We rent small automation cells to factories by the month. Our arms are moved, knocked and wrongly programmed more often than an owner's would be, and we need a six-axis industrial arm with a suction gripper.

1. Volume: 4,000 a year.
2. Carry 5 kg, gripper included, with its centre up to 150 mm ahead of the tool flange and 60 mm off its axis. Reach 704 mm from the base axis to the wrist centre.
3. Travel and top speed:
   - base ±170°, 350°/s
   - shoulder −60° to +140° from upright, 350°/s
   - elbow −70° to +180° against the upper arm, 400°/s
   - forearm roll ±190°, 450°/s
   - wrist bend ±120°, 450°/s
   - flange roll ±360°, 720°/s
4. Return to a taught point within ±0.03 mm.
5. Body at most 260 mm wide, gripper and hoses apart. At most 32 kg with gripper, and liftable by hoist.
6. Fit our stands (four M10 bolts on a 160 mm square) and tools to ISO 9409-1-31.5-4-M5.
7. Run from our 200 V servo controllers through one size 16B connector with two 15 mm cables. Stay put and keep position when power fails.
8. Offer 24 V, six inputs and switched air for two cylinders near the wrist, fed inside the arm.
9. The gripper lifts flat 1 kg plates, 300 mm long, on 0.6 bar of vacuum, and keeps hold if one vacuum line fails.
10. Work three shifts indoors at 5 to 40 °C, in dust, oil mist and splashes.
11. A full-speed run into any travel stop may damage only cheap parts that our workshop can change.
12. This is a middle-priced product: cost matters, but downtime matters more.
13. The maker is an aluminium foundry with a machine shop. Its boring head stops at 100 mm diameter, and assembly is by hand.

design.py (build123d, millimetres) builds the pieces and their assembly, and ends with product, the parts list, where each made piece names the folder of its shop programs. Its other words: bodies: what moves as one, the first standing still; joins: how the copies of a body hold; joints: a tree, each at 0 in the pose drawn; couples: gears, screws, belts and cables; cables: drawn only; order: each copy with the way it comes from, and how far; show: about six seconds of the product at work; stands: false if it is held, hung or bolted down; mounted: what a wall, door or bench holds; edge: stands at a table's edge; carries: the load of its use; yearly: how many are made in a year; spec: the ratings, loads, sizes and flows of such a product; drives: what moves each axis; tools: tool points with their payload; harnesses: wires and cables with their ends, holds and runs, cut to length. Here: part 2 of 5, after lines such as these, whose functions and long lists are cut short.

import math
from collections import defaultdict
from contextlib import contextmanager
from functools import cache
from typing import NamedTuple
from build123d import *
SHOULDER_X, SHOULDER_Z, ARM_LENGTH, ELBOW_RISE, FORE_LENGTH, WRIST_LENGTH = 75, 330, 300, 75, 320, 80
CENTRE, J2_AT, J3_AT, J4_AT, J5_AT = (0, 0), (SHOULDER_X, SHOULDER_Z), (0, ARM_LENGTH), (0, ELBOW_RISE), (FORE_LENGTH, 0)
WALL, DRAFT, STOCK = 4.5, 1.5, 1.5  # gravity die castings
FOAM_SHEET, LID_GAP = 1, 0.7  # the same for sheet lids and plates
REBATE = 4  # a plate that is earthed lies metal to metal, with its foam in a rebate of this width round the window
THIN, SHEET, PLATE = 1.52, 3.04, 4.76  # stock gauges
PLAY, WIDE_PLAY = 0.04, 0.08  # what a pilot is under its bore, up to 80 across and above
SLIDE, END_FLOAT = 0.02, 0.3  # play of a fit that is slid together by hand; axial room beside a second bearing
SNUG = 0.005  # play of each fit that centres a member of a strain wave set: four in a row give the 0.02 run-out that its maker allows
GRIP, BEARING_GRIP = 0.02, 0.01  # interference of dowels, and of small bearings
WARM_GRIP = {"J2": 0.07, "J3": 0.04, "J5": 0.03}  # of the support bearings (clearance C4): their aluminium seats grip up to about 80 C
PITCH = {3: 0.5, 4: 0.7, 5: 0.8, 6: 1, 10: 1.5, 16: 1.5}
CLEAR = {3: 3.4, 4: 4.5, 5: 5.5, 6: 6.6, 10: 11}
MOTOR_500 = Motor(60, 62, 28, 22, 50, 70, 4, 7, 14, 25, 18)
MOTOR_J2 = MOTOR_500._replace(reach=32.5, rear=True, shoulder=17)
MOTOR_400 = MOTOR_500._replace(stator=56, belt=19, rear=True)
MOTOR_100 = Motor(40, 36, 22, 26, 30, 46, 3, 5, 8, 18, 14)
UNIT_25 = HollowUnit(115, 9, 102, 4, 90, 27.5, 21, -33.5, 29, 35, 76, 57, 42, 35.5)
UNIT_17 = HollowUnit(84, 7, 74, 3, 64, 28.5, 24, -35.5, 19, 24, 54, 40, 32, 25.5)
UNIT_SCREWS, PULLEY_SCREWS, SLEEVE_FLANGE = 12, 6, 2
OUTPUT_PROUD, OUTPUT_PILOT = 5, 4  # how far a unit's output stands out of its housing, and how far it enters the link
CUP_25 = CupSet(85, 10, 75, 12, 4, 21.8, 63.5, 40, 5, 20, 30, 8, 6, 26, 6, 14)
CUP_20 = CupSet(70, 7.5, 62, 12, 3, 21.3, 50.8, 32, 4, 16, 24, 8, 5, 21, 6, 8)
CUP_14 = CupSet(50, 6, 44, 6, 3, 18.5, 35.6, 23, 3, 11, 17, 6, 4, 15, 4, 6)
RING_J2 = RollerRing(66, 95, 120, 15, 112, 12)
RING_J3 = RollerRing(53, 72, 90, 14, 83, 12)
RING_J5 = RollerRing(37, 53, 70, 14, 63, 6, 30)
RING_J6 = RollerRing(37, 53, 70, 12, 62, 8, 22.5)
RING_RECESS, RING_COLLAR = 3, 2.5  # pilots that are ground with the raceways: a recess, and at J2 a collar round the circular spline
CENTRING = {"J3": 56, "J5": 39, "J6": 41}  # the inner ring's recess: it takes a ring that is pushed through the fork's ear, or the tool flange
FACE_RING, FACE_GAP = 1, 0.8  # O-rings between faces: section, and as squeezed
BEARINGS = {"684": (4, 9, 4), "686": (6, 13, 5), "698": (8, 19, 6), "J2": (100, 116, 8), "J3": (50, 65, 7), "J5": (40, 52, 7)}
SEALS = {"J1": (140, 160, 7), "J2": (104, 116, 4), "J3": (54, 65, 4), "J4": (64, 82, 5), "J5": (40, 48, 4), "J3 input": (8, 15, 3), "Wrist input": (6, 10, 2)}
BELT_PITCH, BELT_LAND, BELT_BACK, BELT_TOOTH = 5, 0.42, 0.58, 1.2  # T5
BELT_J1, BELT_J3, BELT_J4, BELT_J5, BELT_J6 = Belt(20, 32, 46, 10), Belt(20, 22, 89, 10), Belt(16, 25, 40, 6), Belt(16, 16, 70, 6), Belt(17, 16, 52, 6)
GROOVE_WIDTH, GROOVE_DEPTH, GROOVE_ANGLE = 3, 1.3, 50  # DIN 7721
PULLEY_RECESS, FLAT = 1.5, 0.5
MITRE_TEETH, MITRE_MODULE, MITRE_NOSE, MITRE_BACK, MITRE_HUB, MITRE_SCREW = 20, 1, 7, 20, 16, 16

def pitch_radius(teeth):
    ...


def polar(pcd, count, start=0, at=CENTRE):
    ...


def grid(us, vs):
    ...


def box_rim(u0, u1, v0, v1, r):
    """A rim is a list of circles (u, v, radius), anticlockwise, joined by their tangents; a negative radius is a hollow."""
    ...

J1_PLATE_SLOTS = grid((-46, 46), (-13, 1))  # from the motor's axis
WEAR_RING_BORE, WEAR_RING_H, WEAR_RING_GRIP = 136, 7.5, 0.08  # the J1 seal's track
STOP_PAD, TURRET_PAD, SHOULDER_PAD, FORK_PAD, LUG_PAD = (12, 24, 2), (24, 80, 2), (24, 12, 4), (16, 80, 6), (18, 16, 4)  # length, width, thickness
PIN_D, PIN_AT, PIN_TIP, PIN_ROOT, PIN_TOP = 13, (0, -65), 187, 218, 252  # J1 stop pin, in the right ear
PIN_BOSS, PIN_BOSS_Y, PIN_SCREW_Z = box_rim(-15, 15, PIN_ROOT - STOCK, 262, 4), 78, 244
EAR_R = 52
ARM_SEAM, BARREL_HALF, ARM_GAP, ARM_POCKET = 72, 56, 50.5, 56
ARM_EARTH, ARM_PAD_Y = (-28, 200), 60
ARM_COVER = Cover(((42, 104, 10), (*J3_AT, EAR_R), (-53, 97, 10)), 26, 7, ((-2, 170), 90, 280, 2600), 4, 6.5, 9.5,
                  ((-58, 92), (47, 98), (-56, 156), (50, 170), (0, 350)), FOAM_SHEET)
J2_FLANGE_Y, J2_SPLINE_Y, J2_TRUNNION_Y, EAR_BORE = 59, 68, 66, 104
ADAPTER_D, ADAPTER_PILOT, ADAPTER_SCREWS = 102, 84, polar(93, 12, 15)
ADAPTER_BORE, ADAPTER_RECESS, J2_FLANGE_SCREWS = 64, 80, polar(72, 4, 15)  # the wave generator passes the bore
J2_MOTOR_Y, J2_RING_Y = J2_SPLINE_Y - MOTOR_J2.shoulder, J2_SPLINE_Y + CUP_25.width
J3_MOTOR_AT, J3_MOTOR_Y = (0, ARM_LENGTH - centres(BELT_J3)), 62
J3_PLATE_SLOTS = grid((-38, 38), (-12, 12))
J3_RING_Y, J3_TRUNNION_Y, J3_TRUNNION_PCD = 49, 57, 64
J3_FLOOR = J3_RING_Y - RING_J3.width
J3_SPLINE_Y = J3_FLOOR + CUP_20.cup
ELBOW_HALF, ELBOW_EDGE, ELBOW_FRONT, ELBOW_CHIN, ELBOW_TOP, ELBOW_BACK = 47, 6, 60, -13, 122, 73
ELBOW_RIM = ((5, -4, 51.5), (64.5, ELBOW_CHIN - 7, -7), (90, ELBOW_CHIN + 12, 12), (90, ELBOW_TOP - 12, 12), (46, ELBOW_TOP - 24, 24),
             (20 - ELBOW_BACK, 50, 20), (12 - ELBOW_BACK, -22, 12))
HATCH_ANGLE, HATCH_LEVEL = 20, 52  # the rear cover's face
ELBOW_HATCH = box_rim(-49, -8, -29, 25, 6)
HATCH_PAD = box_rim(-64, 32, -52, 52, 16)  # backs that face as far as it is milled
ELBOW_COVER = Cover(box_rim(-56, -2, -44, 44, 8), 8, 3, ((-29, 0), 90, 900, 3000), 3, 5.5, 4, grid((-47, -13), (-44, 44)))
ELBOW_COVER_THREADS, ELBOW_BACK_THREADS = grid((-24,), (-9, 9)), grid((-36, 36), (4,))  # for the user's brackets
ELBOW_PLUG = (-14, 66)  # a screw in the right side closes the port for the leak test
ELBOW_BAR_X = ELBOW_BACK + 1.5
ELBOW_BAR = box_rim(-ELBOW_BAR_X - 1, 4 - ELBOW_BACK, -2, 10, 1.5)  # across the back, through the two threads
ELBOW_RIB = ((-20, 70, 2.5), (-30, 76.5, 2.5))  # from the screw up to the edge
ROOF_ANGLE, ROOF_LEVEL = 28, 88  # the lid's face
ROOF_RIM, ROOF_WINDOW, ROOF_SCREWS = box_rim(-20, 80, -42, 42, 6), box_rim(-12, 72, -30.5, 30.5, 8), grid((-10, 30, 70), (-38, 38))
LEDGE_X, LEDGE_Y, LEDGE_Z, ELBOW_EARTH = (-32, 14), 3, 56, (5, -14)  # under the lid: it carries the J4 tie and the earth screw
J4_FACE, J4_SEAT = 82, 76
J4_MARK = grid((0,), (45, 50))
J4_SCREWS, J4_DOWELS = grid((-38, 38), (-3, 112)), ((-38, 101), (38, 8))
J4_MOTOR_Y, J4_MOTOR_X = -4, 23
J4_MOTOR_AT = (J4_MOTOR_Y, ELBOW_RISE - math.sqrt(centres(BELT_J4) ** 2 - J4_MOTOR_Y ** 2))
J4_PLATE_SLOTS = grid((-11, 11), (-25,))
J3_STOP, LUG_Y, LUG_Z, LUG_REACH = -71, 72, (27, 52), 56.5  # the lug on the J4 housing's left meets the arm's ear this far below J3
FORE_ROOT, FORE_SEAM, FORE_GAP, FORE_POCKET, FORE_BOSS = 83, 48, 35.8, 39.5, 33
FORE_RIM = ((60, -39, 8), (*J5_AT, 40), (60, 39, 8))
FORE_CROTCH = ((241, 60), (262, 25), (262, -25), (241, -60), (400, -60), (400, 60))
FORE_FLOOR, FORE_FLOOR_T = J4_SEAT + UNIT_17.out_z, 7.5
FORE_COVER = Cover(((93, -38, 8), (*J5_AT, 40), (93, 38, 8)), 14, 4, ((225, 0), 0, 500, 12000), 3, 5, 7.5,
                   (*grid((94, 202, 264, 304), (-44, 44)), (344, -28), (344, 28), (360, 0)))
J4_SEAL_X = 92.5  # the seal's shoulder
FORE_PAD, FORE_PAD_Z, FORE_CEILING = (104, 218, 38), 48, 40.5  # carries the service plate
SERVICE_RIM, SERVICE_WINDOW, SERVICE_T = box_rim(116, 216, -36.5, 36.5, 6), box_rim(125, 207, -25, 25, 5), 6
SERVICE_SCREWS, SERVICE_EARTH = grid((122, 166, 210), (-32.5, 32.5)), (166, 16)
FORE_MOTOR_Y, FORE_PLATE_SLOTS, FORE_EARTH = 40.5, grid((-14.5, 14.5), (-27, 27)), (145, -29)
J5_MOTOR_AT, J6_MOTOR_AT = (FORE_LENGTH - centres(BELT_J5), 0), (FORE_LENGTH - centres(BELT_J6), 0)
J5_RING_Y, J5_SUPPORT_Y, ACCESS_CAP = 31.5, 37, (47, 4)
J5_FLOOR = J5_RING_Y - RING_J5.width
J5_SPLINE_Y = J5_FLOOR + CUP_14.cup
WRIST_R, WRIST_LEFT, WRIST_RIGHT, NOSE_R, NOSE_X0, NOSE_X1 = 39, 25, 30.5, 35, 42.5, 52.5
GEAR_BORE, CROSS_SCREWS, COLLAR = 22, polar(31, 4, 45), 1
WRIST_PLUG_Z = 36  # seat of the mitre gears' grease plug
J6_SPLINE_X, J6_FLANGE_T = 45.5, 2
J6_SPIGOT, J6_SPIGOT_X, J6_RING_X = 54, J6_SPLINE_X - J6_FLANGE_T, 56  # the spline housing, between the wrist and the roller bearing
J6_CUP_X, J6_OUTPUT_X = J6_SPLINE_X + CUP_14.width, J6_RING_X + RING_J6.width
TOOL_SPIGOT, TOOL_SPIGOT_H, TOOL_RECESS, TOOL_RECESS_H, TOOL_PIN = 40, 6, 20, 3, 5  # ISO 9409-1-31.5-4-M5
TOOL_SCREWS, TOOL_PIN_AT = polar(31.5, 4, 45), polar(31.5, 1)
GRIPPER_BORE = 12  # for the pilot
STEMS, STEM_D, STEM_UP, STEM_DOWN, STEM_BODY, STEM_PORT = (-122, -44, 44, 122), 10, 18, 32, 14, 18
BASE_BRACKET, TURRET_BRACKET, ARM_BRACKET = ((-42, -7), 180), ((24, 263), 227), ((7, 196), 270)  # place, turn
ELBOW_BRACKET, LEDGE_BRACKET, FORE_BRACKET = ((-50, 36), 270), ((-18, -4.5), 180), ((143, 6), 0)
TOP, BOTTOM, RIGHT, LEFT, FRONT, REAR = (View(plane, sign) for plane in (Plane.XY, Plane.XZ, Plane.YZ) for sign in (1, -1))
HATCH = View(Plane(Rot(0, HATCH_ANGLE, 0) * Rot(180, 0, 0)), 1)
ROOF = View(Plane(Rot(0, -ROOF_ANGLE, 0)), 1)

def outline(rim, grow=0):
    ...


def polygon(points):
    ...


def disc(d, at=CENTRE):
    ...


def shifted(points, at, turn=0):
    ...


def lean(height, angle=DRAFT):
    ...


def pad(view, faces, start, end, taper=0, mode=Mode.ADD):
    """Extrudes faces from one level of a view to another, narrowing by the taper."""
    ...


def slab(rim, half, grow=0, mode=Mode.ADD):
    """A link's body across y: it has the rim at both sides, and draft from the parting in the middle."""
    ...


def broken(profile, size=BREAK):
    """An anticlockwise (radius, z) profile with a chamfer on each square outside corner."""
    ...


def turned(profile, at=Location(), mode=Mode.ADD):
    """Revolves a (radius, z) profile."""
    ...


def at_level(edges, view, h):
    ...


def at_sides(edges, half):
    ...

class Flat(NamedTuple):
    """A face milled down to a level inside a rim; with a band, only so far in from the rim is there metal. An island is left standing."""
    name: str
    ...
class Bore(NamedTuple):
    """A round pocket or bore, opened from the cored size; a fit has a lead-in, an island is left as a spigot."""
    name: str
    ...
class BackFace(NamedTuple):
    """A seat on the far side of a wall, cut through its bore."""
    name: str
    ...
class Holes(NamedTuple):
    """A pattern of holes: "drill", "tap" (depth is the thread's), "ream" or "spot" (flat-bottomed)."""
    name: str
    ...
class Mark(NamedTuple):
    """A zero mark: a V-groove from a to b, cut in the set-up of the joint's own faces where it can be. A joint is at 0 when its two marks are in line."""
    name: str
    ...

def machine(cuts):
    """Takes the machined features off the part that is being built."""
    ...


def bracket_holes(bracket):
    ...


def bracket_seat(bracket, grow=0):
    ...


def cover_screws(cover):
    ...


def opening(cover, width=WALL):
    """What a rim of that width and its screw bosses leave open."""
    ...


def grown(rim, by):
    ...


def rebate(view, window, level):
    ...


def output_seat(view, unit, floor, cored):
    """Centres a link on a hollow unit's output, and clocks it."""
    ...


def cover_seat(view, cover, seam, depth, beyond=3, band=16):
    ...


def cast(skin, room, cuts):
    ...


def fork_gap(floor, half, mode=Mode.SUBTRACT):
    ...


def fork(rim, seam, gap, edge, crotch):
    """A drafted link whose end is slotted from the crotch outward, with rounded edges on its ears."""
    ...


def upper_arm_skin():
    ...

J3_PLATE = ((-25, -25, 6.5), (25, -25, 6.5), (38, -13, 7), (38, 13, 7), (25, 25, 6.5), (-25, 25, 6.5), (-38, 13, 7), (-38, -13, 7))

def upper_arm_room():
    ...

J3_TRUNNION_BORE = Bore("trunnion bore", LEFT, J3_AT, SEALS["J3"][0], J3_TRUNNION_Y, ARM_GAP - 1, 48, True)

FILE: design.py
UPPER_ARM_CUTS = [
    Bore("barrel face", LEFT, CENTRE, 152, BARREL_HALF + STOCK, BARREL_HALF, 104),
    Bore("bearing seat", LEFT, CENTRE, BEARINGS["J2"][1] - WARM_GRIP["J2"], BARREL_HALF, BARREL_HALF - 12, 104, True),
    Bore("bearing shoulder", LEFT, CENTRE, BEARINGS["J2"][1] - 5, BARREL_HALF - 12, BARREL_HALF - 16, 104),
    *cover_seat(LEFT, ARM_COVER, ARM_SEAM, 8),
    Bore("trunnion face", LEFT, J3_AT, CUP_20.od + 8, J3_TRUNNION_Y + 2, J3_TRUNNION_Y, 48),
    J3_TRUNNION_BORE,
    Holes("trunnion threads", LEFT, polar(J3_TRUNNION_PCD, 6, 0, J3_AT), 4, J3_TRUNNION_Y, 8, "tap"),
    Flat("bracket seat", LEFT, bracket_seat(ARM_BRACKET, 3), ARM_PAD_Y + 2, ARM_PAD_Y),
    Holes("bracket threads", LEFT, bracket_holes(ARM_BRACKET), 3, ARM_PAD_Y, 6, "tap"),
    Holes("earth seat", LEFT, (ARM_EARTH,), 16, ARM_PAD_Y + 2, 2, "spot"),
    Holes("earth thread", LEFT, (ARM_EARTH,), 4, ARM_PAD_Y, 6.6, "tap", True),
    Bore("barrel face", RIGHT, CENTRE, 152, BARREL_HALF + STOCK, BARREL_HALF, ADAPTER_PILOT - 6),
    Bore("adapter bore", RIGHT, CENTRE, ADAPTER_PILOT, BARREL_HALF, BARREL_HALF - 11, ADAPTER_PILOT - 6, True),
    Holes("adapter threads", RIGHT, ADAPTER_SCREWS, 4, BARREL_HALF, 12, "tap"),
    Mark("J2 zero mark", RIGHT, (0, 74), (0, 84), BARREL_HALF + 1.1),
    *cover_seat(RIGHT, ARM_COVER, ARM_SEAM, 8),
    Flat("motor plate seat", RIGHT, shifted(grown(J3_PLATE, 1), J3_MOTOR_AT), J3_MOTOR_Y + 2, J3_MOTOR_Y, 16),
    Holes("motor plate threads", RIGHT, shifted(J3_PLATE_SLOTS, J3_MOTOR_AT), 4, J3_MOTOR_Y, 13, "tap"),
    Bore("spline seat", RIGHT, J3_AT, CUP_20.od, J3_TRUNNION_Y + STOCK, J3_SPLINE_Y, 48, True),
    Bore("centring bore", RIGHT, J3_AT, CENTRING["J3"], J3_SPLINE_Y, J3_RING_Y - 2, 48, True),
    BackFace("bearing seat", RIGHT, J3_AT, RING_J3.race + 4, J3_RING_Y, CENTRING["J3"] - 1),
    Holes("spline screw holes", RIGHT, polar(CUP_20.pcd, CUP_20.count, 0, J3_AT), CLEAR[3], J3_SPLINE_Y, 9),
    Mark("J3 zero mark", FRONT, *grid((-ARM_GAP, -ARM_GAP - 14), (ARM_LENGTH,)), EAR_R),
]


def make_upper_arm():
    return cast(upper_arm_skin(), upper_arm_room(), UPPER_ARM_CUTS)


@cache
def elbow_skin():
    with BuildPart() as skin:
        slab(ELBOW_RIM, ELBOW_HALF)
        fillet(at_sides(skin.edges(), ELBOW_HALF), ELBOW_EDGE)
        slab(ELBOW_BAR, ELBOW_HALF - 5)
        pad(RIGHT, outline(ELBOW_RIB), ELBOW_HALF - 1, ELBOW_HALF + 1, 30)
        slab(box_rim(-150, ELBOW_FRONT + 1, -150, 200, 5), ELBOW_HALF + 5, mode=Mode.INTERSECT)
    return skin.part


@cache
def elbow_room():
    with BuildPart() as room:
        slab(ELBOW_RIM, ELBOW_HALF - WALL, -WALL)
        fillet(at_sides(room.edges(), ELBOW_HALF - WALL), 3)
        pad(RIGHT, disc(RING_J3.od + 9), J3_FLOOR - 8, ELBOW_HALF, mode=Mode.SUBTRACT)  # web for the bearing and the flexspline
        pad(LEFT, disc(BEARINGS["J3"][1] + 9), ELBOW_HALF - 13.5, ELBOW_HALF, mode=Mode.SUBTRACT)
        pad(HATCH, outline(HATCH_PAD), HATCH_LEVEL - 7, HATCH_LEVEL + 5, mode=Mode.SUBTRACT)
        corners = [outline(box_rim(u, u + 20, v, v + 32, 5)) for u in (-52, 32) for v in (-18, 95)]
        pad(FRONT, corners, ELBOW_FRONT - 17, ELBOW_FRONT + 50, mode=Mode.SUBTRACT)  # bosses for the J4 housing
        pad(REAR, [outline(((u, v, 5), (1.4 * u, v, 7))) for u, v in ELBOW_BACK_THREADS], ELBOW_BACK - 11, ELBOW_BACK, mode=Mode.SUBTRACT)
        pad(ROOF, outline(ROOF_RIM, 5), ROOF_LEVEL - 7, ROOF_LEVEL + 5, mode=Mode.SUBTRACT)
        pad(RIGHT, outline(box_rim(*LEDGE_X, LEDGE_Z - 6, LEDGE_Z + STOCK, 1.5)), LEDGE_Y, ELBOW_HALF, mode=Mode.SUBTRACT)
        pad(RIGHT, outline(box_rim(LEDGE_X[0] + 5, LEDGE_X[1] - 2, 30, LEDGE_Z, 1.5)), J3_FLOOR - 7, ELBOW_HALF, mode=Mode.SUBTRACT)  # joins it to the web
        pad(ROOF, outline(ROOF_WINDOW), ROOF_LEVEL - 9, ROOF_LEVEL + 20)
        pad(HATCH, outline(ELBOW_HATCH), 30, HATCH_LEVEL + 20)
        pad(LEFT, disc(BEARINGS["J3"][1] - 9), 0, ELBOW_HALF + 20)
        pad(RIGHT, disc(RING_J3.od - 3), ELBOW_HALF + 20, J3_FLOOR + STOCK, DRAFT)
    return room.part


ELBOW_CUTS = [
    Bore("bearing seat", RIGHT, CENTRE, RING_J3.od, ELBOW_HALF, J3_FLOOR, 0, True),
    Bore("clamp ring pilot", RIGHT, CENTRE, CUP_20.bore, J3_FLOOR, J3_FLOOR - 3, 0, True),
    Holes("bearing threads", RIGHT, polar(RING_J3.pcd, RING_J3.count), 3, J3_FLOOR, 9.5, "tap"),
    Holes("flexspline threads", RIGHT, polar(CUP_20.boss_pcd, CUP_20.boss_count), CUP_20.boss_screw, J3_FLOOR, 10.3, "tap"),
    Mark("J3 zero mark", RIGHT, (49, 0), (57, 0), ELBOW_HALF),
    Holes("test port", RIGHT, (ELBOW_PLUG,), 4, ELBOW_HALF, WALL + 1.5, "tap"),
    Bore("bearing seat", LEFT, CENTRE, BEARINGS["J3"][1] - WARM_GRIP["J3"], ELBOW_HALF, ELBOW_HALF - 11, 54, True),
    Bore("bearing shoulder", LEFT, CENTRE, BEARINGS["J3"][1] - 5, ELBOW_HALF - 11, ELBOW_HALF - 14.5, 54),
    Holes("bracket screw holes", LEFT, bracket_holes(ELBOW_BRACKET), CLEAR[3], ELBOW_HALF, 6),
    Flat("housing face", FRONT, box_rim(-58, 58, -45, ELBOW_TOP + 12, 26), ELBOW_FRONT + 3, ELBOW_FRONT),
    Holes("housing threads", FRONT, J4_SCREWS, 5, ELBOW_FRONT, 10, "tap"),
    Holes("dowel holes", FRONT, J4_DOWELS, 4 - GRIP, ELBOW_FRONT, 6, "ream"),
    Flat("bracket face", REAR, box_rim(-52, 52, -5, 13, 8), ELBOW_BAR_X + 2.5, ELBOW_BAR_X),
    Holes("bracket threads", REAR, ELBOW_BACK_THREADS, 4, ELBOW_BAR_X, 8, "tap"),
    Flat("gasket face", HATCH, box_rim(-78, 38, -58, 58, 26), HATCH_LEVEL + 3.5, HATCH_LEVEL),
    Holes("cover threads", HATCH, cover_screws(ELBOW_COVER), 3, HATCH_LEVEL, 4.5, "tap"),
    Flat("lid face", ROOF, box_rim(-40, 100, -50, 50, 26), ROOF_LEVEL + 2.5, ROOF_LEVEL),
    rebate(ROOF, ROOF_WINDOW, ROOF_LEVEL),
    Holes("lid threads", ROOF, ROOF_SCREWS, 3, ROOF_LEVEL, 8, "tap"),
    Flat("bracket and earth seat", TOP, box_rim(LEDGE_X[0] - 7, LEDGE_X[1] + 4, -24, 2, 8), LEDGE_Z + STOCK, LEDGE_Z),
    Holes("bracket threads", TOP, bracket_holes(LEDGE_BRACKET), 3, LEDGE_Z, 7, "tap"),
    Holes("earth thread", TOP, (ELBOW_EARTH,), 4, LEDGE_Z, 7.5, "tap"),
]


def make_elbow():
    return cast(elbow_skin(), elbow_room(), ELBOW_CUTS)


@cache
def j4_housing_skin():
    with BuildPart() as skin:
        pad(FRONT, outline(box_rim(-ELBOW_HALF, ELBOW_HALF, ELBOW_CHIN - 0.5, ELBOW_TOP + 0.5, 7)), ELBOW_FRONT - STOCK, J4_FACE, 2)
        fork_gap([(J4_FACE, 27), (J4_FACE - 14, -20), (J4_FACE + 9, -20), (J4_FACE + 9, 27)], 60)  # chin
        fillet([e for e in skin.edges() if min(v.X for v in e.vertices()) > ELBOW_FRONT and abs(e.center().Z - 27) > 0.1], 1.5)
        pad(FRONT, outline(J4_SHELF), ELBOW_FRONT, J4_MOTOR_X + SHEET - STOCK, 2)  # motor shelf
        pad(FRONT, outline(box_rim(ELBOW_HALF - 5, LUG_Y, *LUG_Z, 2)), ELBOW_FRONT - STOCK, J4_FACE - 1.6, 2)  # stop lug
    return skin.part


@cache
def j4_housing_room():
    with BuildPart() as room:
        body, flange = UNIT_17.body / 2 - 2, UNIT_17.od / 2 - 1.5
        turned([(0, ELBOW_FRONT - STOCK), (body - 1, ELBOW_FRONT - STOCK), (body, J4_SEAT + STOCK), (flange - 0.3, J4_SEAT + STOCK), (flange, J4_FACE + 1), (0, J4_FACE + 1)], FRONT.place(J4_AT, 0))
        pad(FRONT, outline(box_rim(-41, 41, 15, 31, 5)), ELBOW_FRONT - STOCK, J4_SEAT - 1, 3)
    return room.part


J4_SHELF = shifted(box_rim(-19, 19, -6.5, 6.5, 5), (J4_MOTOR_AT[0], J4_MOTOR_AT[1] + J4_PLATE_SLOTS[0][1]))
LUG_X = EAR_R + lean(LUG_PAD[1]) + LUG_PAD[2]
LUG_FACE = shifted(grid((LUG_X,), (-LUG_REACH, 0)), CENTRE, -J3_STOP)
J4_HOUSING_CUTS = [
    Flat("joint face", REAR, box_rim(-58, LUG_Y + 4, ELBOW_CHIN - 12, ELBOW_TOP + 12, 26), STOCK - ELBOW_FRONT, -ELBOW_FRONT, island=grown(J4_SHELF, 0.5)),
    Flat("motor plate seat", REAR, grown(J4_SHELF, 5), STOCK - J4_MOTOR_X - SHEET, -J4_MOTOR_X - SHEET),
    Holes("motor plate threads", REAR, shifted(J4_PLATE_SLOTS, J4_MOTOR_AT), 4, -J4_MOTOR_X - SHEET, 10, "tap"),
    Holes("dowel holes", REAR, J4_DOWELS, 4.02, -ELBOW_FRONT, 5, "ream"),
    Bore("reducer seat", FRONT, J4_AT, UNIT_17.od + 1, J4_FACE, J4_SEAT, 58, True),
    Bore("reducer bore", FRONT, J4_AT, UNIT_17.body, J4_SEAT, ELBOW_FRONT - 1, 57, True),
    Holes("reducer threads", FRONT, polar(UNIT_17.pcd, UNIT_SCREWS, 0, J4_AT), 3, J4_SEAT, 10, "tap"),
    Holes("counterbores", FRONT, J4_SCREWS, 9.5, J4_FACE, J4_FACE - ELBOW_FRONT - 7, "spot"),
    Holes("screw holes", FRONT, J4_SCREWS, CLEAR[5], ELBOW_FRONT + 7, 8),
    Mark("J4 zero mark", FRONT, *shifted(J4_MARK, J4_AT), J4_FACE),
    Flat("stop face", LEFT, shifted(box_rim(LUG_X - 20, LUG_X, -LUG_REACH - 22, 22 - LUG_REACH, 6), CENTRE, -J3_STOP), LUG_Y, ELBOW_HALF + 1),
]


def make_j4_housing():
    return cast(j4_housing_skin(), j4_housing_room(), J4_HOUSING_CUTS)


@cache
def forearm_skin():
    with BuildPart() as skin:
        add(fork(FORE_RIM, FORE_SEAM, FORE_GAP, 2.5, FORE_CROTCH))
        x0, x1, half = FORE_PAD
        pad(TOP, outline(box_rim(x0, x1, -half - 1, half + 1, 8)), FORE_CEILING, FORE_PAD_Z + 4, 8)  # service pad
        slab(box_rim(FORE_ROOT - 1, 450, -90, FORE_PAD_Z + 1, 1), FORE_SEAM + 5, mode=Mode.INTERSECT)
        for view in (RIGHT, LEFT):
            pad(view, disc(RING_J5.od + 4, J5_AT), FORE_GAP + 1, FORE_BOSS, 15)
        pad(LEFT, disc(RING_J5.race, J5_AT), FORE_GAP + 1, J5_RING_Y - 1)  # seat of the J5 bearing
    return skin.part


@cache
def forearm_room():
    with BuildPart() as room:
        slab(FORE_RIM, FORE_POCKET, -WALL)
        fork_gap(shifted(FORE_CROTCH, (-WALL, 0)), FORE_SEAM)
        for view in (RIGHT, LEFT):
            pad(view, opening(FORE_COVER), FORE_POCKET, FORE_SEAM + 20)
        pad(FRONT, outline(box_rim(-FORE_SEAM - STOCK, FORE_SEAM + STOCK, -70, 70, 1)), 30, FORE_FLOOR + 4.7, mode=Mode.SUBTRACT)  # root wall
        pad(FRONT, disc(UNIT_17.out_d + 18), FORE_FLOOR, FORE_FLOOR + FORE_FLOOR_T + 1.2, 30, Mode.SUBTRACT)
        pad(TOP, outline(box_rim(90, FORE_PAD[1] - 2, -FORE_PAD[2], FORE_PAD[2], 1)), FORE_CEILING, 50, mode=Mode.SUBTRACT)
        pad(TOP, outline(SERVICE_WINDOW), 30, FORE_PAD_Z + 5)
        for view, motor in ((LEFT, J5_MOTOR_AT), (RIGHT, J6_MOTOR_AT)):
            bosses = [outline(((u, v, 4), (u, 1.7 * v, 6))) for u, v in shifted(FORE_PLATE_SLOTS, motor)]
            pad(view, bosses, FORE_MOTOR_Y - 7, FORE_MOTOR_Y + 1, mode=Mode.SUBTRACT)
        pad(LEFT, outline(((*FORE_EARTH, 5), (FORE_EARTH[0], -46, 7))), FORE_MOTOR_Y - 6, FORE_MOTOR_Y + 1, mode=Mode.SUBTRACT)
        pad(RIGHT, disc(BEARINGS["J5"][1] + 10, J5_AT), FORE_GAP, J5_SUPPORT_Y + BEARINGS["J5"][2], mode=Mode.SUBTRACT)
        pad(RIGHT, disc(SEALS["J5"][1] - 4, J5_AT), 0, FORE_SEAM)
        pad(LEFT, disc(RING_J5.bore - 3, J5_AT), 0, FORE_SEAM)
        skirt, seat, low, inner = SEALS["J4"][1] / 2 - STOCK, UNIT_17.out_d / 2 - STOCK, FORE_FLOOR - OUTPUT_PILOT - STOCK, FORE_FLOOR + FORE_FLOOR_T + 5
        turned([(0, 60), (skirt, 60), (skirt - 1, low), (seat, low), (seat, FORE_FLOOR - STOCK), (9, FORE_FLOOR - STOCK), (9, inner), (ACCESS_CAP[0] / 2 - 1, inner),
                (ACCESS_CAP[0] / 2 - 1, 280), (0, 280)], FRONT.place(CENTRE, 0, 20))
    return room.part


FORE_PLATE = box_rim(-20.5, 20.5, -31.5, 31.5, 5)


def motor_seat(view, motor):
    return [Flat("motor plate seat", view, shifted(grown(FORE_PLATE, 1), motor), FORE_SEAM, FORE_MOTOR_Y, 11),
            Holes("motor plate threads", view, shifted(FORE_PLATE_SLOTS, motor), 3, FORE_MOTOR_Y, 8.5, "tap")]


FOREARM_CUTS = [
    *cover_seat(LEFT, FORE_COVER, FORE_SEAM, 9.6, 7.5, 30),
    *motor_seat(LEFT, J5_MOTOR_AT),
    Holes("earth seat", LEFT, (FORE_EARTH,), 14, FORE_MOTOR_Y + 2, 2, "spot"),
    Holes("earth thread", LEFT, (FORE_EARTH,), 4, FORE_MOTOR_Y, 7.5, "tap"),
    Bore("spline seat", LEFT, J5_AT, CUP_14.od, FORE_POCKET, J5_SPLINE_Y, 32, True),
    Bore("centring bore", LEFT, J5_AT, CENTRING["J5"], J5_SPLINE_Y + 0.2, J5_RING_Y - 2, 32, True),
    BackFace("bearing seat", LEFT, J5_AT, RING_J5.race + 4, J5_RING_Y, CENTRING["J5"] - 1),
    Holes("spline screw holes", LEFT, polar(CUP_14.pcd, CUP_14.count, 0, J5_AT), CLEAR[3], J5_SPLINE_Y, 6),
    *cover_seat(RIGHT, FORE_COVER, FORE_SEAM, 9.6, 7.5, 30),
    *motor_seat(RIGHT, J6_MOTOR_AT),
    Bore("bearing seat", RIGHT, J5_AT, BEARINGS["J5"][1] - WARM_GRIP["J5"], J5_SUPPORT_Y + BEARINGS["J5"][2], J5_SUPPORT_Y, 42, True),
    Bore("seal seat", RIGHT, J5_AT, SEALS["J5"][1], J5_SUPPORT_Y, FORE_BOSS - 1, 42),
    Bore("root face", REAR, CENTRE, 142, 3 - FORE_ROOT, -FORE_ROOT, 76),
    Bore("clearance round the reducer's flange", REAR, CENTRE, UNIT_17.od + 2, -FORE_ROOT, -FORE_ROOT - 1, 76),
    Bore("seal seat", REAR, CENTRE, SEALS["J4"][1], -FORE_ROOT - 1, -J4_SEAL_X, 76, True),
    Bore("floor", REAR, CENTRE, SEALS["J4"][1] - 2, -J4_SEAL_X, OUTPUT_PILOT - FORE_FLOOR, 48),
    Mark("J4 zero mark", REAR, *J4_MARK, -FORE_ROOT),
    *output_seat(REAR, UNIT_17, FORE_FLOOR, 16),
    Bore("cable bore", REAR, CENTRE, 22, -FORE_FLOOR - SLEEVE_FLANGE, -FORE_FLOOR - 9, 16),
    Holes("access hole and screw seat", FRONT, (CENTRE,), ACCESS_CAP[0], FORE_CROTCH[1][0], FORE_CROTCH[1][0] - FORE_FLOOR - FORE_FLOOR_T, "spot"),
    Flat("service pad", TOP, box_rim(FORE_PAD[0] - 6, FORE_PAD[1] + 8, -46, 46, 26), FORE_PAD_Z + 2.5, FORE_PAD_Z),
    Holes("service plate threads", TOP, SERVICE_SCREWS, 3, FORE_PAD_Z, 11, "tap"),
    rebate(TOP, SERVICE_WINDOW, FORE_PAD_Z),
    Mark("J5 zero mark", TOP, *grid((FORE_LENGTH,), (-FORE_GAP, -FORE_GAP - 10)), FORE_RIM[1][2] + 0.2),
]


def make_forearm():
    return cast(forearm_skin(), forearm_room(), FOREARM_CUTS)


@cache
def wrist_skin():
    with BuildPart() as skin:
        right = WRIST_RIGHT + 1.2
        turned([(0, -WRIST_LEFT), (WRIST_R, -WRIST_LEFT), (WRIST_R + 0.8, 0), (WRIST_R, right), (0, right)], RIGHT.place(CENTRE, 0, 180))
        fillet(at_level(skin.edges(), RIGHT, right), 8)
        fillet(at_level(skin.edges(), LEFT, WRIST_LEFT), 1.5)
        turned([(0, 10), (22, 10), (24, 32), (30, NOSE_X0 - 0.5), (NOSE_R - 1.5, NOSE_X0), (NOSE_R, NOSE_X0 + 1.5), (NOSE_R, NOSE_X1 + 5), (0, NOSE_X1 + 5)], FRONT.place(CENTRE, 0, 90))
        slab(box_rim(-60, NOSE_X1 + 1, -60, 60, 5), NOSE_R + 5, mode=Mode.INTERSECT)
    return skin.part


@cache
def wrist_room():
    with BuildPart() as room:
        pad(RIGHT, disc(54), 6 - J5_FLOOR, WRIST_RIGHT - 8)
        fillet(room.edges().filter_by(GeomType.CIRCLE), 4)
        pad(FRONT, disc(90), MITRE_BACK, NOSE_X1, mode=Mode.SUBTRACT)
        pad(RIGHT, disc(GEAR_BORE - 4), 0, WRIST_RIGHT + 20)
        pad(FRONT, disc(GEAR_BORE - 4), 12, NOSE_X1)
        pad(FRONT, disc(CUP_14.od - 3), J6_SPIGOT_X - 2, NOSE_X1 + 20)
    return room.part


WRIST_CUTS = [
    Bore("bearing clearance", LEFT, CENTRE, RING_J5.od + 4, WRIST_LEFT + 3, WRIST_LEFT, RING_J5.od - 6),
    Bore("bearing seat", LEFT, CENTRE, RING_J5.od, WRIST_LEFT, J5_FLOOR, 0, True),
    Bore("clamp ring pilot", LEFT, CENTRE, CUP_14.bore, J5_FLOOR, J5_FLOOR - 3, 0, True),
    Holes("bearing threads", LEFT, polar(RING_J5.pcd, RING_J5.count, RING_J5.start), 3, J5_FLOOR, 6.5, "tap"),
    Holes("flexspline threads", LEFT, polar(CUP_14.boss_pcd, CUP_14.boss_count), CUP_14.boss_screw, J5_FLOOR, 8, "tap"),
    Bore("sleeve face", RIGHT, CENTRE, 74, WRIST_RIGHT + STOCK, WRIST_RIGHT, 16),
    Bore("sleeve bore", RIGHT, CENTRE, GEAR_BORE, WRIST_RIGHT, WRIST_RIGHT - 9, 16, True),
    Holes("sleeve threads", RIGHT, CROSS_SCREWS, 3, WRIST_RIGHT, 9.5, "tap"),
    Bore("nose face", FRONT, CENTRE, 2 * NOSE_R + 4, NOSE_X1 + 3, NOSE_X1, 42),
    Bore("spline housing seat", FRONT, CENTRE, J6_SPIGOT, NOSE_X1, J6_SPIGOT_X - 0.3, 42, True),
    Bore("room for the screws' heads", FRONT, CENTRE, CUP_14.od + 0.5, J6_SPIGOT_X - 0.3, J6_SPIGOT_X - 3.5, 16),
    Bore("gear passage", FRONT, CENTRE, GEAR_BORE, J6_SPIGOT_X - 3.5, MITRE_BACK - 1, 16),
    Holes("bearing threads", FRONT, polar(RING_J6.pcd, RING_J6.count, RING_J6.start), 3, NOSE_X1, 6.8, "tap"),
    Holes("grease plug seat", TOP, (CENTRE,), 9, WRIST_R + 1, WRIST_R + 1 - WRIST_PLUG_Z, "spot"),
    Holes("grease port", TOP, (CENTRE,), 5, WRIST_PLUG_Z, 11, "tap"),
    Mark("J5 zero mark", TOP, (0, -14), (0, -WRIST_RIGHT), WRIST_R + 0.3),
    Mark("J6 zero mark", TOP, (NOSE_X0 + 3, 0), (NOSE_X1 + 2, 0), NOSE_R),
]


def make_wrist():
    return cast(wrist_skin(), wrist_room(), WRIST_CUTS)

# ================================================================ turned pieces: a (radius, z) profile and the cuts
class Turned(NamedTuple):
    profile: list
    cuts: list = []
    grooves: list = []  # radius of the floor, from z, to z


def lathe(piece):
    with BuildPart() as part:
        turned(broken(piece.profile))
        for r, z0, z1 in piece.grooves:
            turned([(r, z0), (r + 2, z0), (r + 2, z1), (r, z1)], mode=Mode.SUBTRACT)
        machine(piece.cuts)
    return part.part


def pilot(d):
    return (d - (PLAY if d <= 80 else WIDE_PLAY)) / 2


def sliding(d):
    return (d - SLIDE) / 2


def snug(d):
    return (d - SNUG) / 2


def tight(d):
    return (d - BEARING_GRIP) / 2


ADAPTER_BACK, ADAPTER_SEAT = J2_FLANGE_Y - BARREL_HALF, J2_SPLINE_Y - BARREL_HALF
ADAPTER_T, J2_FLANGE_T = ADAPTER_SEAT + 2, J2_FLANGE_Y - J2_MOTOR_Y
O_RING, O_RING_Z, O_RING_GROOVE = 1.5, 3.5, 1.25  # O-rings round spigots: section, distance from the shoulder, depth of the groove
J2_ADAPTER = Turned(
    [(ADAPTER_RECESS / 2, -5), (pilot(ADAPTER_PILOT), -5), (pilot(ADAPTER_PILOT), 0), (ADAPTER_D / 2, 0), (ADAPTER_D / 2, ADAPTER_T), (CUP_25.od / 2, ADAPTER_T),
     (CUP_25.od / 2, ADAPTER_SEAT), (ADAPTER_BORE / 2, ADAPTER_SEAT), (ADAPTER_BORE / 2, ADAPTER_BACK), (ADAPTER_RECESS / 2, ADAPTER_BACK)],
    [Holes("screw holes", TOP, ADAPTER_SCREWS, CLEAR[4], ADAPTER_T, ADAPTER_T + 0.5),
     Holes("spline and motor flange threads", TOP, polar(CUP_25.pcd, CUP_25.count) + J2_FLANGE_SCREWS, 4, ADAPTER_SEAT, 10.5, "tap")])
J2_FLANGE = Turned(
    [(MOTOR_J2.pilot / 2, -J2_FLANGE_T), (ADAPTER_RECESS / 2 - 0.2, -J2_FLANGE_T), (ADAPTER_RECESS / 2 - 0.2, 0), (snug(ADAPTER_BORE), 0), (snug(ADAPTER_BORE), 7), (MOTOR_J2.pilot / 2, 7)],
    [Holes("screw holes", BOTTOM, J2_FLANGE_SCREWS, CLEAR[4], J2_FLANGE_T, J2_FLANGE_T + 0.5),
     Holes("motor threads", BOTTOM, polar(MOTOR_J2.pcd, 4, 45), MOTOR_J2.screw, J2_FLANGE_T, 9.5, "tap")],
    [(ADAPTER_BORE / 2 - O_RING_GROOVE, O_RING_Z - 1, O_RING_Z + 1)])

CAP_RIM, CAP_H, CAP_FLOOR, CLAMP_T, CLAMP_PILOT = 5, 15, CUP_25.cup - RING_J2.width, 3, 2
SPIGOT = RING_RECESS - FACE_GAP  # centres a piece in a roller ring's recess, and its end squeezes the O-ring
J2_CAP = Turned(
    [(46, -SPIGOT), (snug(RING_J2.recess), -SPIGOT), (snug(RING_J2.recess), 0), (RING_J2.od / 2, 0), (RING_J2.od / 2, CAP_RIM), (51, CAP_RIM), (35, CAP_H - 3), (20, CAP_H), (0, CAP_H), (0, CAP_FLOOR + 2.5),
     (CUP_25.bore / 2, CAP_FLOOR + 2.5), (CUP_25.bore / 2, CAP_FLOOR), (33, CAP_FLOOR), (46, 1)],
    [Holes("screw holes", TOP, polar(RING_J2.pcd, RING_J2.count), CLEAR[4], CAP_RIM, CAP_RIM + 0.5),
     Holes("flexspline threads", TOP, polar(CUP_25.boss_pcd, CUP_25.boss_count), CUP_25.boss_screw, CAP_H, 10.3, "tap"),
     Holes("grease port", TOP, (CENTRE,), 4, CAP_H, 7.5, "tap")])

TRUNNION_T, TRUNNION_NECK = 4, 14


def trunnion(joint, pcd):
    """Its end slides into the support bearing, with play that takes up the error between the two ears' bores."""
    (bore, _, width), neck, rim = BEARINGS[joint], SEALS[joint][0], pcd / 2 + 4
    end, way, shoulder = -TRUNNION_NECK - width, bore / 2 - 4, END_FLOAT - TRUNNION_NECK
    return Turned([(way, end), (pilot(bore), end), (pilot(bore), shoulder), (pilot(neck), shoulder), (pilot(neck), 0), (rim, 0), (rim, TRUNNION_T), (way + 2, TRUNNION_T), (way, 2)],
                  [Holes("screw holes", TOP, polar(pcd, 6), CLEAR[4], TRUNNION_T, TRUNNION_T + 0.5)], [(neck / 2 - O_RING_GROOVE, -O_RING_Z - 1, 1 - O_RING_Z)])


J2_TRUNNION, J3_TRUNNION = trunnion("J2", RING_J2.pcd), trunnion("J3", J3_TRUNNION_PCD)


def clamp_ring(cup, bearing=None):
    """Clamps and centres a flexspline's boss, and carries the input shaft's inner bearing."""
    end = CLAMP_T + cup.boss_t + CLAMP_PILOT
    _, seat, depth = BEARINGS[bearing] if bearing else (0, 0, 0)
    inside = [(seat / 2 - 1, end), (seat / 2 - 1, depth), (tight(seat), depth), (tight(seat), 0)] if bearing else [(8, end), (8, 0)]
    rim = cup.boss / 2 + 1  # carries the whole of each screw's head; its chamfer leaves the diaphragm free to flex
    return Turned([(rim, 0), (rim, CLAMP_T - 1), (cup.boss / 2, CLAMP_T), (snug(cup.bore), CLAMP_T), (snug(cup.bore), end), *inside],
                  [Holes("screw holes", BOTTOM, polar(cup.boss_pcd, cup.boss_count), CLEAR[cup.boss_screw], 0, CLAMP_T + 0.5)])


J2_CLAMP, J3_CLAMP, WRIST_CLAMP = clamp_ring(CUP_25), clamp_ring(CUP_20, "686"), clamp_ring(CUP_14, "684")
INPUT_PILOT, INPUT_SHOULDER, INPUT_FLANGE, INPUT_HUB, INPUT_HEADS = 2, 1.5, 3.5, 5, 6.7  # levels of an input cover and its cap
CAP_GAP, SEAL_LIP = 0.2, 0.7


def centring_ring(joint, ring, length):
    return Turned([(ring.bore / 2, 0), (snug(CENTRING[joint]), 0), (snug(CENTRING[joint]), length), (ring.bore / 2, length)])


J3_CENTRING, J5_CENTRING = centring_ring("J3", RING_J3, 10), centring_ring("J5", RING_J5, 7.2)
WEAR_RING = Turned([(WEAR_RING_BORE / 2, 0), (SEALS["J1"][0] / 2, 0), (SEALS["J1"][0] / 2, WEAR_RING_H - 2), (SEALS["J1"][0] / 2 - 0.8, WEAR_RING_H), (WEAR_RING_BORE / 2, WEAR_RING_H)])
COVER_O_RING, GREASE_PORT, CAP_PCD = {"J3": 53, "J5": 37}, {"J3": polar(46, 1, 15), "J5": polar(33.5, 1, 30)}, {"J3": 28, "J5": 21.5}


def input_cover(joint, cup, bearing):
    """Its rim centres it on the circular spline, over an O-ring. The bearing slides in from outside, onto a shoulder; being steel, the seat keeps its fit when warm."""
    r, seat, relief, hub = cup.od / 2, BEARINGS[bearing][1] / 2, COVER_O_RING[joint] / 2 + FACE_RING, CAP_PCD[joint] / 2 + 4
    return Turned([(r, -INPUT_PILOT), (r + 2, -INPUT_PILOT), (r + 2, INPUT_FLANGE), (hub, INPUT_FLANGE), (hub, INPUT_HUB), (seat, INPUT_HUB), (seat, INPUT_SHOULDER),
                   (seat - 1, INPUT_SHOULDER), (seat - 1, FACE_GAP), (relief, FACE_GAP), (relief, 0), (r, 0)],
                  [Holes("screw holes", TOP, polar(cup.pcd, cup.count), CLEAR[cup.screw], INPUT_FLANGE, INPUT_FLANGE + 0.5),
                   Holes("cap threads", TOP, polar(CAP_PCD[joint], 3, 90), 3, INPUT_HUB, 5.5, "tap"),
                   Holes("grease port", TOP, GREASE_PORT[joint], 3, INPUT_FLANGE, 4, "tap")])


def bearing_cap(joint, bearing, seal):
    """Nips the bearing's outer ring against the cover's shoulder, and carries the shaft's seal.

    Its skirt stands clear of the cover, on flange sealant. Its screws are tightened evenly, to 0.2 N m.
    """
    (_, od, width), skirt = BEARINGS[bearing], INPUT_HUB + CAP_GAP
    r, seat, case, ring = CAP_PCD[joint] / 2 + 4, (od + PLAY) / 2, SEALS[seal][1] / 2, INPUT_SHOULDER + width
    top = ring + SEALS[seal][2]
    return Turned([(seat, skirt), (r, skirt), (r, top), (case, top), (case, ring), (seat, ring)],
                  [Holes("counterbores", TOP, polar(CAP_PCD[joint], 3, 90), 6, top, top - INPUT_HEADS, "spot"),
                   Holes("screw holes", TOP, polar(CAP_PCD[joint], 3, 90), CLEAR[3], INPUT_HEADS, INPUT_HEADS - INPUT_HUB + 0.5)])


J3_INPUT_COVER, J5_INPUT_COVER = input_cover("J3", CUP_20, "698"), input_cover("J5", CUP_14, "686")
J3_BEARING_CAP, J5_BEARING_CAP = bearing_cap("J3", "698", "J3 input"), bearing_cap("J5", "686", "Wrist input")


def shaft_flat(d, z):
    return Flat("set screw flat", FRONT, box_rim(-d, d, z - 2.2, z + 2.2, 2.1), d / 2, d / 2 - FLAT)


def input_shaft(cup, bearing, belt_z, width):
    (tip, _, tip_l), r, end = BEARINGS[bearing], snug(cup.shaft), belt_z + width / 2
    shoulder = CLAMP_T + cup.boss_t - cup.cup - cup.width + END_FLOAT
    return Turned([(0, shoulder - tip_l), (sliding(tip), shoulder - tip_l), (sliding(tip), shoulder), (r, shoulder), (r, 0), (r + 1, 0), (r + 1, INPUT_SHOULDER), (r, INPUT_SHOULDER), (r, end), (0, end)],
                  [shaft_flat(cup.shaft, belt_z), shaft_flat(cup.shaft, -cup.width - cup.hub_l / 2)])


J3_BELT_Z = J3_MOTOR_Y + MOTOR_400.belt - J3_SPLINE_Y - CUP_20.width
J5_BELT_Z = FORE_MOTOR_Y + MOTOR_100.belt - J5_SPLINE_Y - CUP_14.width
WRIST_BELT_Y, WRIST_PULLEY_Y, WRIST_PULLEY_W = FORE_MOTOR_Y + MOTOR_100.belt, J5_SPLINE_Y + CUP_14.width, 7
J3_SHAFT, J5_SHAFT = input_shaft(CUP_20, "686", J3_BELT_Z, 12), input_shaft(CUP_14, "684", J5_BELT_Z, WRIST_PULLEY_W)
PULLEY_BOSS, GEAR_SHAFT_END = 0.5, WRIST_BELT_Y + WRIST_PULLEY_W / 2
GEAR_SEAT, SLEEVE_END = MITRE_BACK + COLLAR, GEAR_SHAFT_END - WRIST_PULLEY_W - PULLEY_BOSS
GEAR_SHAFT = Turned([(0, MITRE_NOSE), (snug(6), MITRE_NOSE), (snug(6), MITRE_BACK), (4, MITRE_BACK), (4, GEAR_SEAT), (snug(6), GEAR_SEAT), (snug(6), GEAR_SHAFT_END), (0, GEAR_SHAFT_END)],
                    [shaft_flat(6, MITRE_SCREW), Flat("set screw flat", FRONT, box_rim(-6, 6, J6_CUP_X, GEAR_SHAFT_END + 2, 2.1), 3, 3 - FLAT)])


def two_seats(end, seal=None):
    """The bore for two 686 bearings, from its outer end; a seal lies behind the outer one."""
    _, d, width = BEARINGS["686"]
    shoulder, way, steps = end - width, d / 2 - 1, [(d / 2 - 1, end - width)]
    if seal:
        case, floor = SEALS[seal][1] / 2, shoulder - SEALS[seal][2] - END_FLOAT
        way, steps = case - SEAL_LIP, [(case, shoulder), (case, floor), (case - SEAL_LIP, floor)]
    return [(tight(d), end), (tight(d), shoulder), *steps, (way, GEAR_SEAT + width + 1), (d / 2 - 1, GEAR_SEAT + width), (tight(d), GEAR_SEAT + width), (tight(d), GEAR_SEAT)]


SLEEVE_R, SLEEVE_COLLAR, SLEEVE_HEADS = pilot(BEARINGS["J5"][0]), J5_SUPPORT_Y + BEARINGS["J5"][2] + END_FLOAT, 42.5
CROSS_SLEEVE = Turned(
    [(pilot(GEAR_BORE), GEAR_SEAT), (pilot(GEAR_BORE), WRIST_RIGHT), (SLEEVE_R, WRIST_RIGHT), (SLEEVE_R, SLEEVE_COLLAR), (SLEEVE_R + 2, SLEEVE_COLLAR),
     (SLEEVE_R + 2, SLEEVE_COLLAR + 2), (11, SLEEVE_COLLAR + 2), (9, SLEEVE_END), *two_seats(SLEEVE_END, "Wrist input")],
    [Holes("counterbores", TOP, CROSS_SCREWS, 6, SLEEVE_COLLAR + 2, SLEEVE_COLLAR + 2 - SLEEVE_HEADS, "spot"),
     Holes("screw holes", TOP, CROSS_SCREWS, CLEAR[3], SLEEVE_HEADS, SLEEVE_HEADS - WRIST_RIGHT + 0.5)])
J6_HOUSING = Turned(
    [(GEAR_BORE / 2 - 0.5, GEAR_SEAT), (GEAR_BORE / 2 - 0.5, J6_SPIGOT_X), (snug(CUP_14.od), J6_SPIGOT_X), (snug(CUP_14.od), J6_SPLINE_X),
     (19, J6_SPLINE_X), (19, J6_SPLINE_X - 0.5), (tight(BEARINGS["686"][1]), J6_SPLINE_X - 0.5), *two_seats(J6_SPLINE_X)[1:]],
    [Holes("screw holes", TOP, polar(CUP_14.pcd, CUP_14.count), CLEAR[3], J6_SPLINE_X, J6_FLANGE_T + 0.5)])

J6_SPLINE_HOUSING = Turned(
    [(CUP_14.od / 2, J6_SPIGOT_X), (pilot(J6_SPIGOT), J6_SPIGOT_X), (pilot(J6_SPIGOT), NOSE_X1), (NOSE_R, NOSE_X1), (NOSE_R, J6_RING_X), (snug(RING_J6.recess), J6_RING_X),
     (snug(RING_J6.recess), J6_RING_X + SPIGOT), (RING_J6.bore / 2, J6_RING_X + SPIGOT), (RING_J6.bore / 2, J6_CUP_X), (CUP_14.od / 2, J6_CUP_X)],
    [Holes("screw holes", TOP, polar(RING_J6.pcd, RING_J6.count, RING_J6.start), CLEAR[3], J6_RING_X, J6_RING_X - NOSE_X1 + 0.5),
     Holes("spline threads", TOP, polar(CUP_14.pcd, CUP_14.count), 3, J6_RING_X + SPIGOT, 7.8, "tap")])

FLANGE_D, FLANGE_L, FLANGE_FLOOR, FLANGE_HEADS = 55, WRIST_LENGTH - J6_OUTPUT_X, J6_CUP_X + CUP_14.cup - J6_OUTPUT_X, 2.8
FLANGE_SCREWS, FLANGE_RIM = polar(47, 8, 22.5), FLANGE_L - TOOL_SPIGOT_H
TOOL_FLANGE = Turned(
    [(RING_J6.bore / 2, -SPIGOT), (snug(CENTRING["J6"]), -SPIGOT), (snug(CENTRING["J6"]), 0), (FLANGE_D / 2, 0), (FLANGE_D / 2, FLANGE_RIM),
     (TOOL_SPIGOT / 2, FLANGE_RIM), (TOOL_SPIGOT / 2, FLANGE_L), (TOOL_RECESS / 2, FLANGE_L), (TOOL_RECESS / 2, FLANGE_L - TOOL_RECESS_H),
     (0, FLANGE_L - TOOL_RECESS_H), (0, FLANGE_FLOOR + 2.5), (CUP_14.bore / 2, FLANGE_FLOOR + 2.5), (CUP_14.bore / 2, FLANGE_FLOOR), (RING_J6.bore / 2, FLANGE_FLOOR)],
    [Holes("counterbores", TOP, FLANGE_SCREWS, 6, FLANGE_RIM, FLANGE_RIM - FLANGE_HEADS, "spot"),
     Holes("screw holes", TOP, FLANGE_SCREWS, CLEAR[3], FLANGE_HEADS, FLANGE_HEADS + 0.5),
     Holes("tool threads", TOP, TOOL_SCREWS, 5, FLANGE_L, 7, "tap", True),
     Holes("pin hole", TOP, TOOL_PIN_AT, TOOL_PIN, FLANGE_L, 6, "ream"),
     Holes("flexspline threads", BOTTOM, polar(CUP_14.boss_pcd, CUP_14.boss_count), CUP_14.boss_screw, -FLANGE_FLOOR, 5.1, "tap", True),
     Holes("grease port", TOP, (CENTRE,), 4, FLANGE_L - TOOL_RECESS_H, 6, "tap"),
     Mark("J6 zero mark", BOTTOM, (0, FLANGE_D / 2 - 1), (0, FLANGE_D / 2 + 2), 0)])
GRIPPER_PILOT = Turned([(3, 0.5 - TOOL_RECESS_H), (sliding(TOOL_RECESS), 0.5 - TOOL_RECESS_H), (sliding(TOOL_RECESS), 0), (GRIPPER_BORE / 2 + GRIP, 0), (GRIPPER_BORE / 2 + GRIP, 4.5), (3, 4.5)])

PIN_NECK = PIN_D / 2 - 0.8  # the set screw's groove
STOP_PIN = Turned([(0, PIN_TIP), (pilot(PIN_D), PIN_TIP), (pilot(PIN_D), PIN_TOP), (0, PIN_TOP)], [], [(PIN_NECK, PIN_SCREW_Z - 2, PIN_SCREW_Z + 2.15)])

STEM_TOP, STEM_BORE = -STEM_UP - 5, 4.2
STEM = Turned([(STEM_BORE / 2, STEM_TOP), (STEM_D / 2, STEM_TOP), (STEM_D / 2, 0), (STEM_BODY / 2, 0), (STEM_BODY / 2, STEM_DOWN), (STEM_BORE / 2, STEM_DOWN)],
              [Holes("cup thread", TOP, (CENTRE,), 5, STEM_DOWN, 6, "tap"), Holes("inlet thread", BOTTOM, (CENTRE,), 5, -STEM_TOP, 6, "tap"),
               Flat("port face", FRONT, box_rim(-12, 12, STEM_PORT - 7, STEM_PORT + 7, 5), STEM_BODY / 2, STEM_BODY / 2 - 1),
               Holes("side port", FRONT, ((0, STEM_PORT),), 5, STEM_BODY / 2 - 1, 4.6, "tap")], [(STEM_D / 2 - 0.8, -2, 0)])


def cable_sleeve(unit, beyond, wall, draft):
    """Lines a reducer's spinning bore; its flange lies on the output."""
    r, rim, end = unit.bore / 2 - 0.4, unit.out_pcd / 2 - 4.15, unit.in_z - unit.out_z - beyond
    tip = round(r + lean(end, draft), 2)
    return [(tip - wall, end), (tip, end), (r, 0), (rim - 0.05, 0), (rim, SLEEVE_FLANGE), (r - wall + 1, SLEEVE_FLANGE), (r - wall, SLEEVE_FLANGE - 1)]


def tip_radius(teeth):
    return round(pitch_radius(teeth) - BELT_LAND, 2)


def hollow_pulley(unit, belt, width):
    r, bore = tip_radius(belt.driven), unit.bore / 2
    return Turned([(bore, -width), (r, -width), (r, PULLEY_RECESS), (unit.in_d / 2, PULLEY_RECESS), (unit.in_d / 2, 0), (bore, 0)],
                  [Holes("screw holes", BOTTOM, polar(unit.in_pcd, PULLEY_SCREWS), CLEAR[3], width, width + 0.5)])


HUB_SIDES = (FRONT, LEFT)  # one set screw on the flat or key, and one square to it


def hub_screw(d):
    return 4 if d > 6 else 3


def shaft_pulley(d, belt, belt_z, width, boss=0):
    r, z0, z1 = tip_radius(belt.driven), belt_z - width / 2, belt_z + width / 2
    foot = [(d / 2, z0 - boss), (d / 2 + 1, z0 - boss), (d / 2 + 1, z0)] if boss else [(d / 2, z0)]
    return Turned([*foot, (r, z0), (r, z1), (d / 2, z1)],
                  [Holes("set screw thread", view, ((0, belt_z),), hub_screw(d), r, r - d / 2 + hub_screw(d) / 2, "tap") for view in HUB_SIDES])


J1_PULLEY_W, J4_PULLEY_W = 11.5, 7.5
J1_SLEEVE, J4_SLEEVE = cable_sleeve(UNIT_25, J1_PULLEY_W + 14, 2, 1.1), cable_sleeve(UNIT_17, J4_PULLEY_W + 9, 1.1, 0.55)
J1_PULLEY, J4_PULLEY = hollow_pulley(UNIT_25, BELT_J1, J1_PULLEY_W), hollow_pulley(UNIT_17, BELT_J4, J4_PULLEY_W)
J3_PULLEY, WRIST_PULLEY = shaft_pulley(CUP_20.shaft, BELT_J3, J3_BELT_Z, 12), shaft_pulley(CUP_14.shaft, BELT_J5, J5_BELT_Z, WRIST_PULLEY_W, PULLEY_BOSS)


def involute(angle):
    return math.tan(angle) - angle


def pulley_grooves(teeth):
    """The first groove lies on x."""
    r, half = tip_radius(teeth), GROOVE_WIDTH / 2
    floor, mouth = half - lean(GROOVE_DEPTH, GROOVE_ANGLE / 2), half + lean(0.5, GROOVE_ANGLE / 2)
    groove = polygon([(r - GROOVE_DEPTH, -floor), (r + 0.5, -mouth), (r + 0.5, mouth), (r - GROOVE_DEPTH, floor)])
    return [Rot(0, 0, 360 * k / teeth) * groove for k in range(teeth)]


def make_pulley(piece, belt):
    with BuildPart() as pulley:
        add(lathe(piece))
        pad(TOP, pulley_grooves(belt.driven), -30, 30, mode=Mode.SUBTRACT)
    return pulley.part


def make_j2_adapter():
    return lathe(J2_ADAPTER)


def make_j2_motor_flange():
    return lathe(J2_FLANGE)


def make_j2_cap():
    return lathe(J2_CAP)


def make_j2_trunnion():
    return lathe(J2_TRUNNION)


def make_j3_trunnion():
    return lathe(J3_TRUNNION)


def make_j2_clamp_ring():
    return lathe(J2_CLAMP)


def make_j3_clamp_ring():
    return lathe(J3_CLAMP)


def make_wrist_clamp_ring():
    return lathe(WRIST_CLAMP)


def make_j3_input_cover():
    return lathe(J3_INPUT_COVER)


def make_j5_input_cover():
    return lathe(J5_INPUT_COVER)


def make_j3_bearing_cap():
    return lathe(J3_BEARING_CAP)


def make_j5_bearing_cap():
    return lathe(J5_BEARING_CAP)


def make_j3_centring_ring():
    return lathe(J3_CENTRING)


def make_j5_centring_ring():
    return lathe(J5_CENTRING)


def make_j1_wear_ring():
    return lathe(WEAR_RING)


def make_gripper_pilot():
    return lathe(GRIPPER_PILOT)


def make_j3_input_shaft():
    return lathe(J3_SHAFT)


def make_j5_input_shaft():
    return lathe(J5_SHAFT)


def make_gear_shaft():
    return lathe(GEAR_SHAFT)


def make_cross_sleeve():
    return lathe(CROSS_SLEEVE)


def make_j6_input_housing():
    return lathe(J6_HOUSING)


def make_j6_spline_housing():
    return lathe(J6_SPLINE_HOUSING)


def make_stop_pin():
    """Hangs in the turret and meets the stop block's tooth 0.8 degrees past each end of J1's range.

    
    A run into it at full speed and load (100 J) bends it by 39 degrees; it would slip over the tooth at 55."""
    return lathe(STOP_PIN)


def make_tool_flange():
    return lathe(TOOL_FLANGE)


def make_suction_stem():
    return lathe(STEM)


def make_j1_cable_sleeve():
    return round_part(J1_SLEEVE)


def make_j4_cable_sleeve():
    return round_part(J4_SLEEVE)


def make_j1_pulley():
    return make_pulley(J1_PULLEY, BELT_J1)


def make_j3_pulley():
    return make_pulley(J3_PULLEY, BELT_J3)


def make_j4_pulley():
    return make_pulley(J4_PULLEY, BELT_J4)


def make_wrist_pulley():
    return make_pulley(WRIST_PULLEY, BELT_J5)


# ================================================================ sheet pieces
class Sheet(NamedTuple):
    thickness: float
    edge: Face
    cutouts: list
    cuts: list = []


def holes(points, d):
    return [disc(d, at) for at in points]


def slots(points, screw, along=(0, 1)):
    """Slots that let a motor slide to tension its belt."""
    r = CLEAR[screw] / 2
    return [outline(((u - along[0], v - along[1], r), (u + along[0], v + along[1], r))) for u, v in points]


def tapped(name, points, d, thickness):
    return Holes(name, TOP, points, d, thickness, thickness + 2 * PITCH[d], "tap")


def blank(piece):
    with BuildSketch() as flat:
        add(piece.edge)
        if piece.cutouts:
            add(piece.cutouts, mode=Mode.SUBTRACT)
    return flat.sketch.face()


def plate(piece):
    face = blank(piece)
    with BuildPart() as part:
        pad(TOP, face, 0, piece.thickness)
        machine(piece.cuts)
    return part.part


def inlaid_gasket(window):
    return Sheet(FOAM_SHEET, outline(window, REBATE - 0.2), [outline(window)])


def motor_plate(motor, thickness, rim, cutouts):
    return Sheet(thickness, outline(rim), [disc(motor.pilot + 0.3), *cutouts], [tapped("motor threads", polar(motor.pcd, 4, 45), motor.screw, thickness)])


J1_MOTOR_PLATE = motor_plate(MOTOR_500, PLATE, ((-25, -25, 7), (25, -25, 7), (46, -13, 8), (46, 1, 8), (37, 13, -5), (24.7, 24.7, 5), (-24.7, 24.7, 5), (-37, 13, -5), (-46, 1, 8), (-46, -13, 8)), slots(J1_PLATE_SLOTS, 5, (0, 1.5)))
J3_MOTOR_PLATE = motor_plate(MOTOR_400, PLATE, J3_PLATE, slots(J3_PLATE_SLOTS, 4))
J4_MOTOR_PLATE = motor_plate(MOTOR_100, SHEET, box_rim(-21, 21, -31, 21, 4), slots(J4_PLATE_SLOTS, 4))
WRIST_MOTOR_PLATE = motor_plate(MOTOR_100, SHEET, FORE_PLATE, slots(FORE_PLATE_SLOTS, 3, (1, 0)))
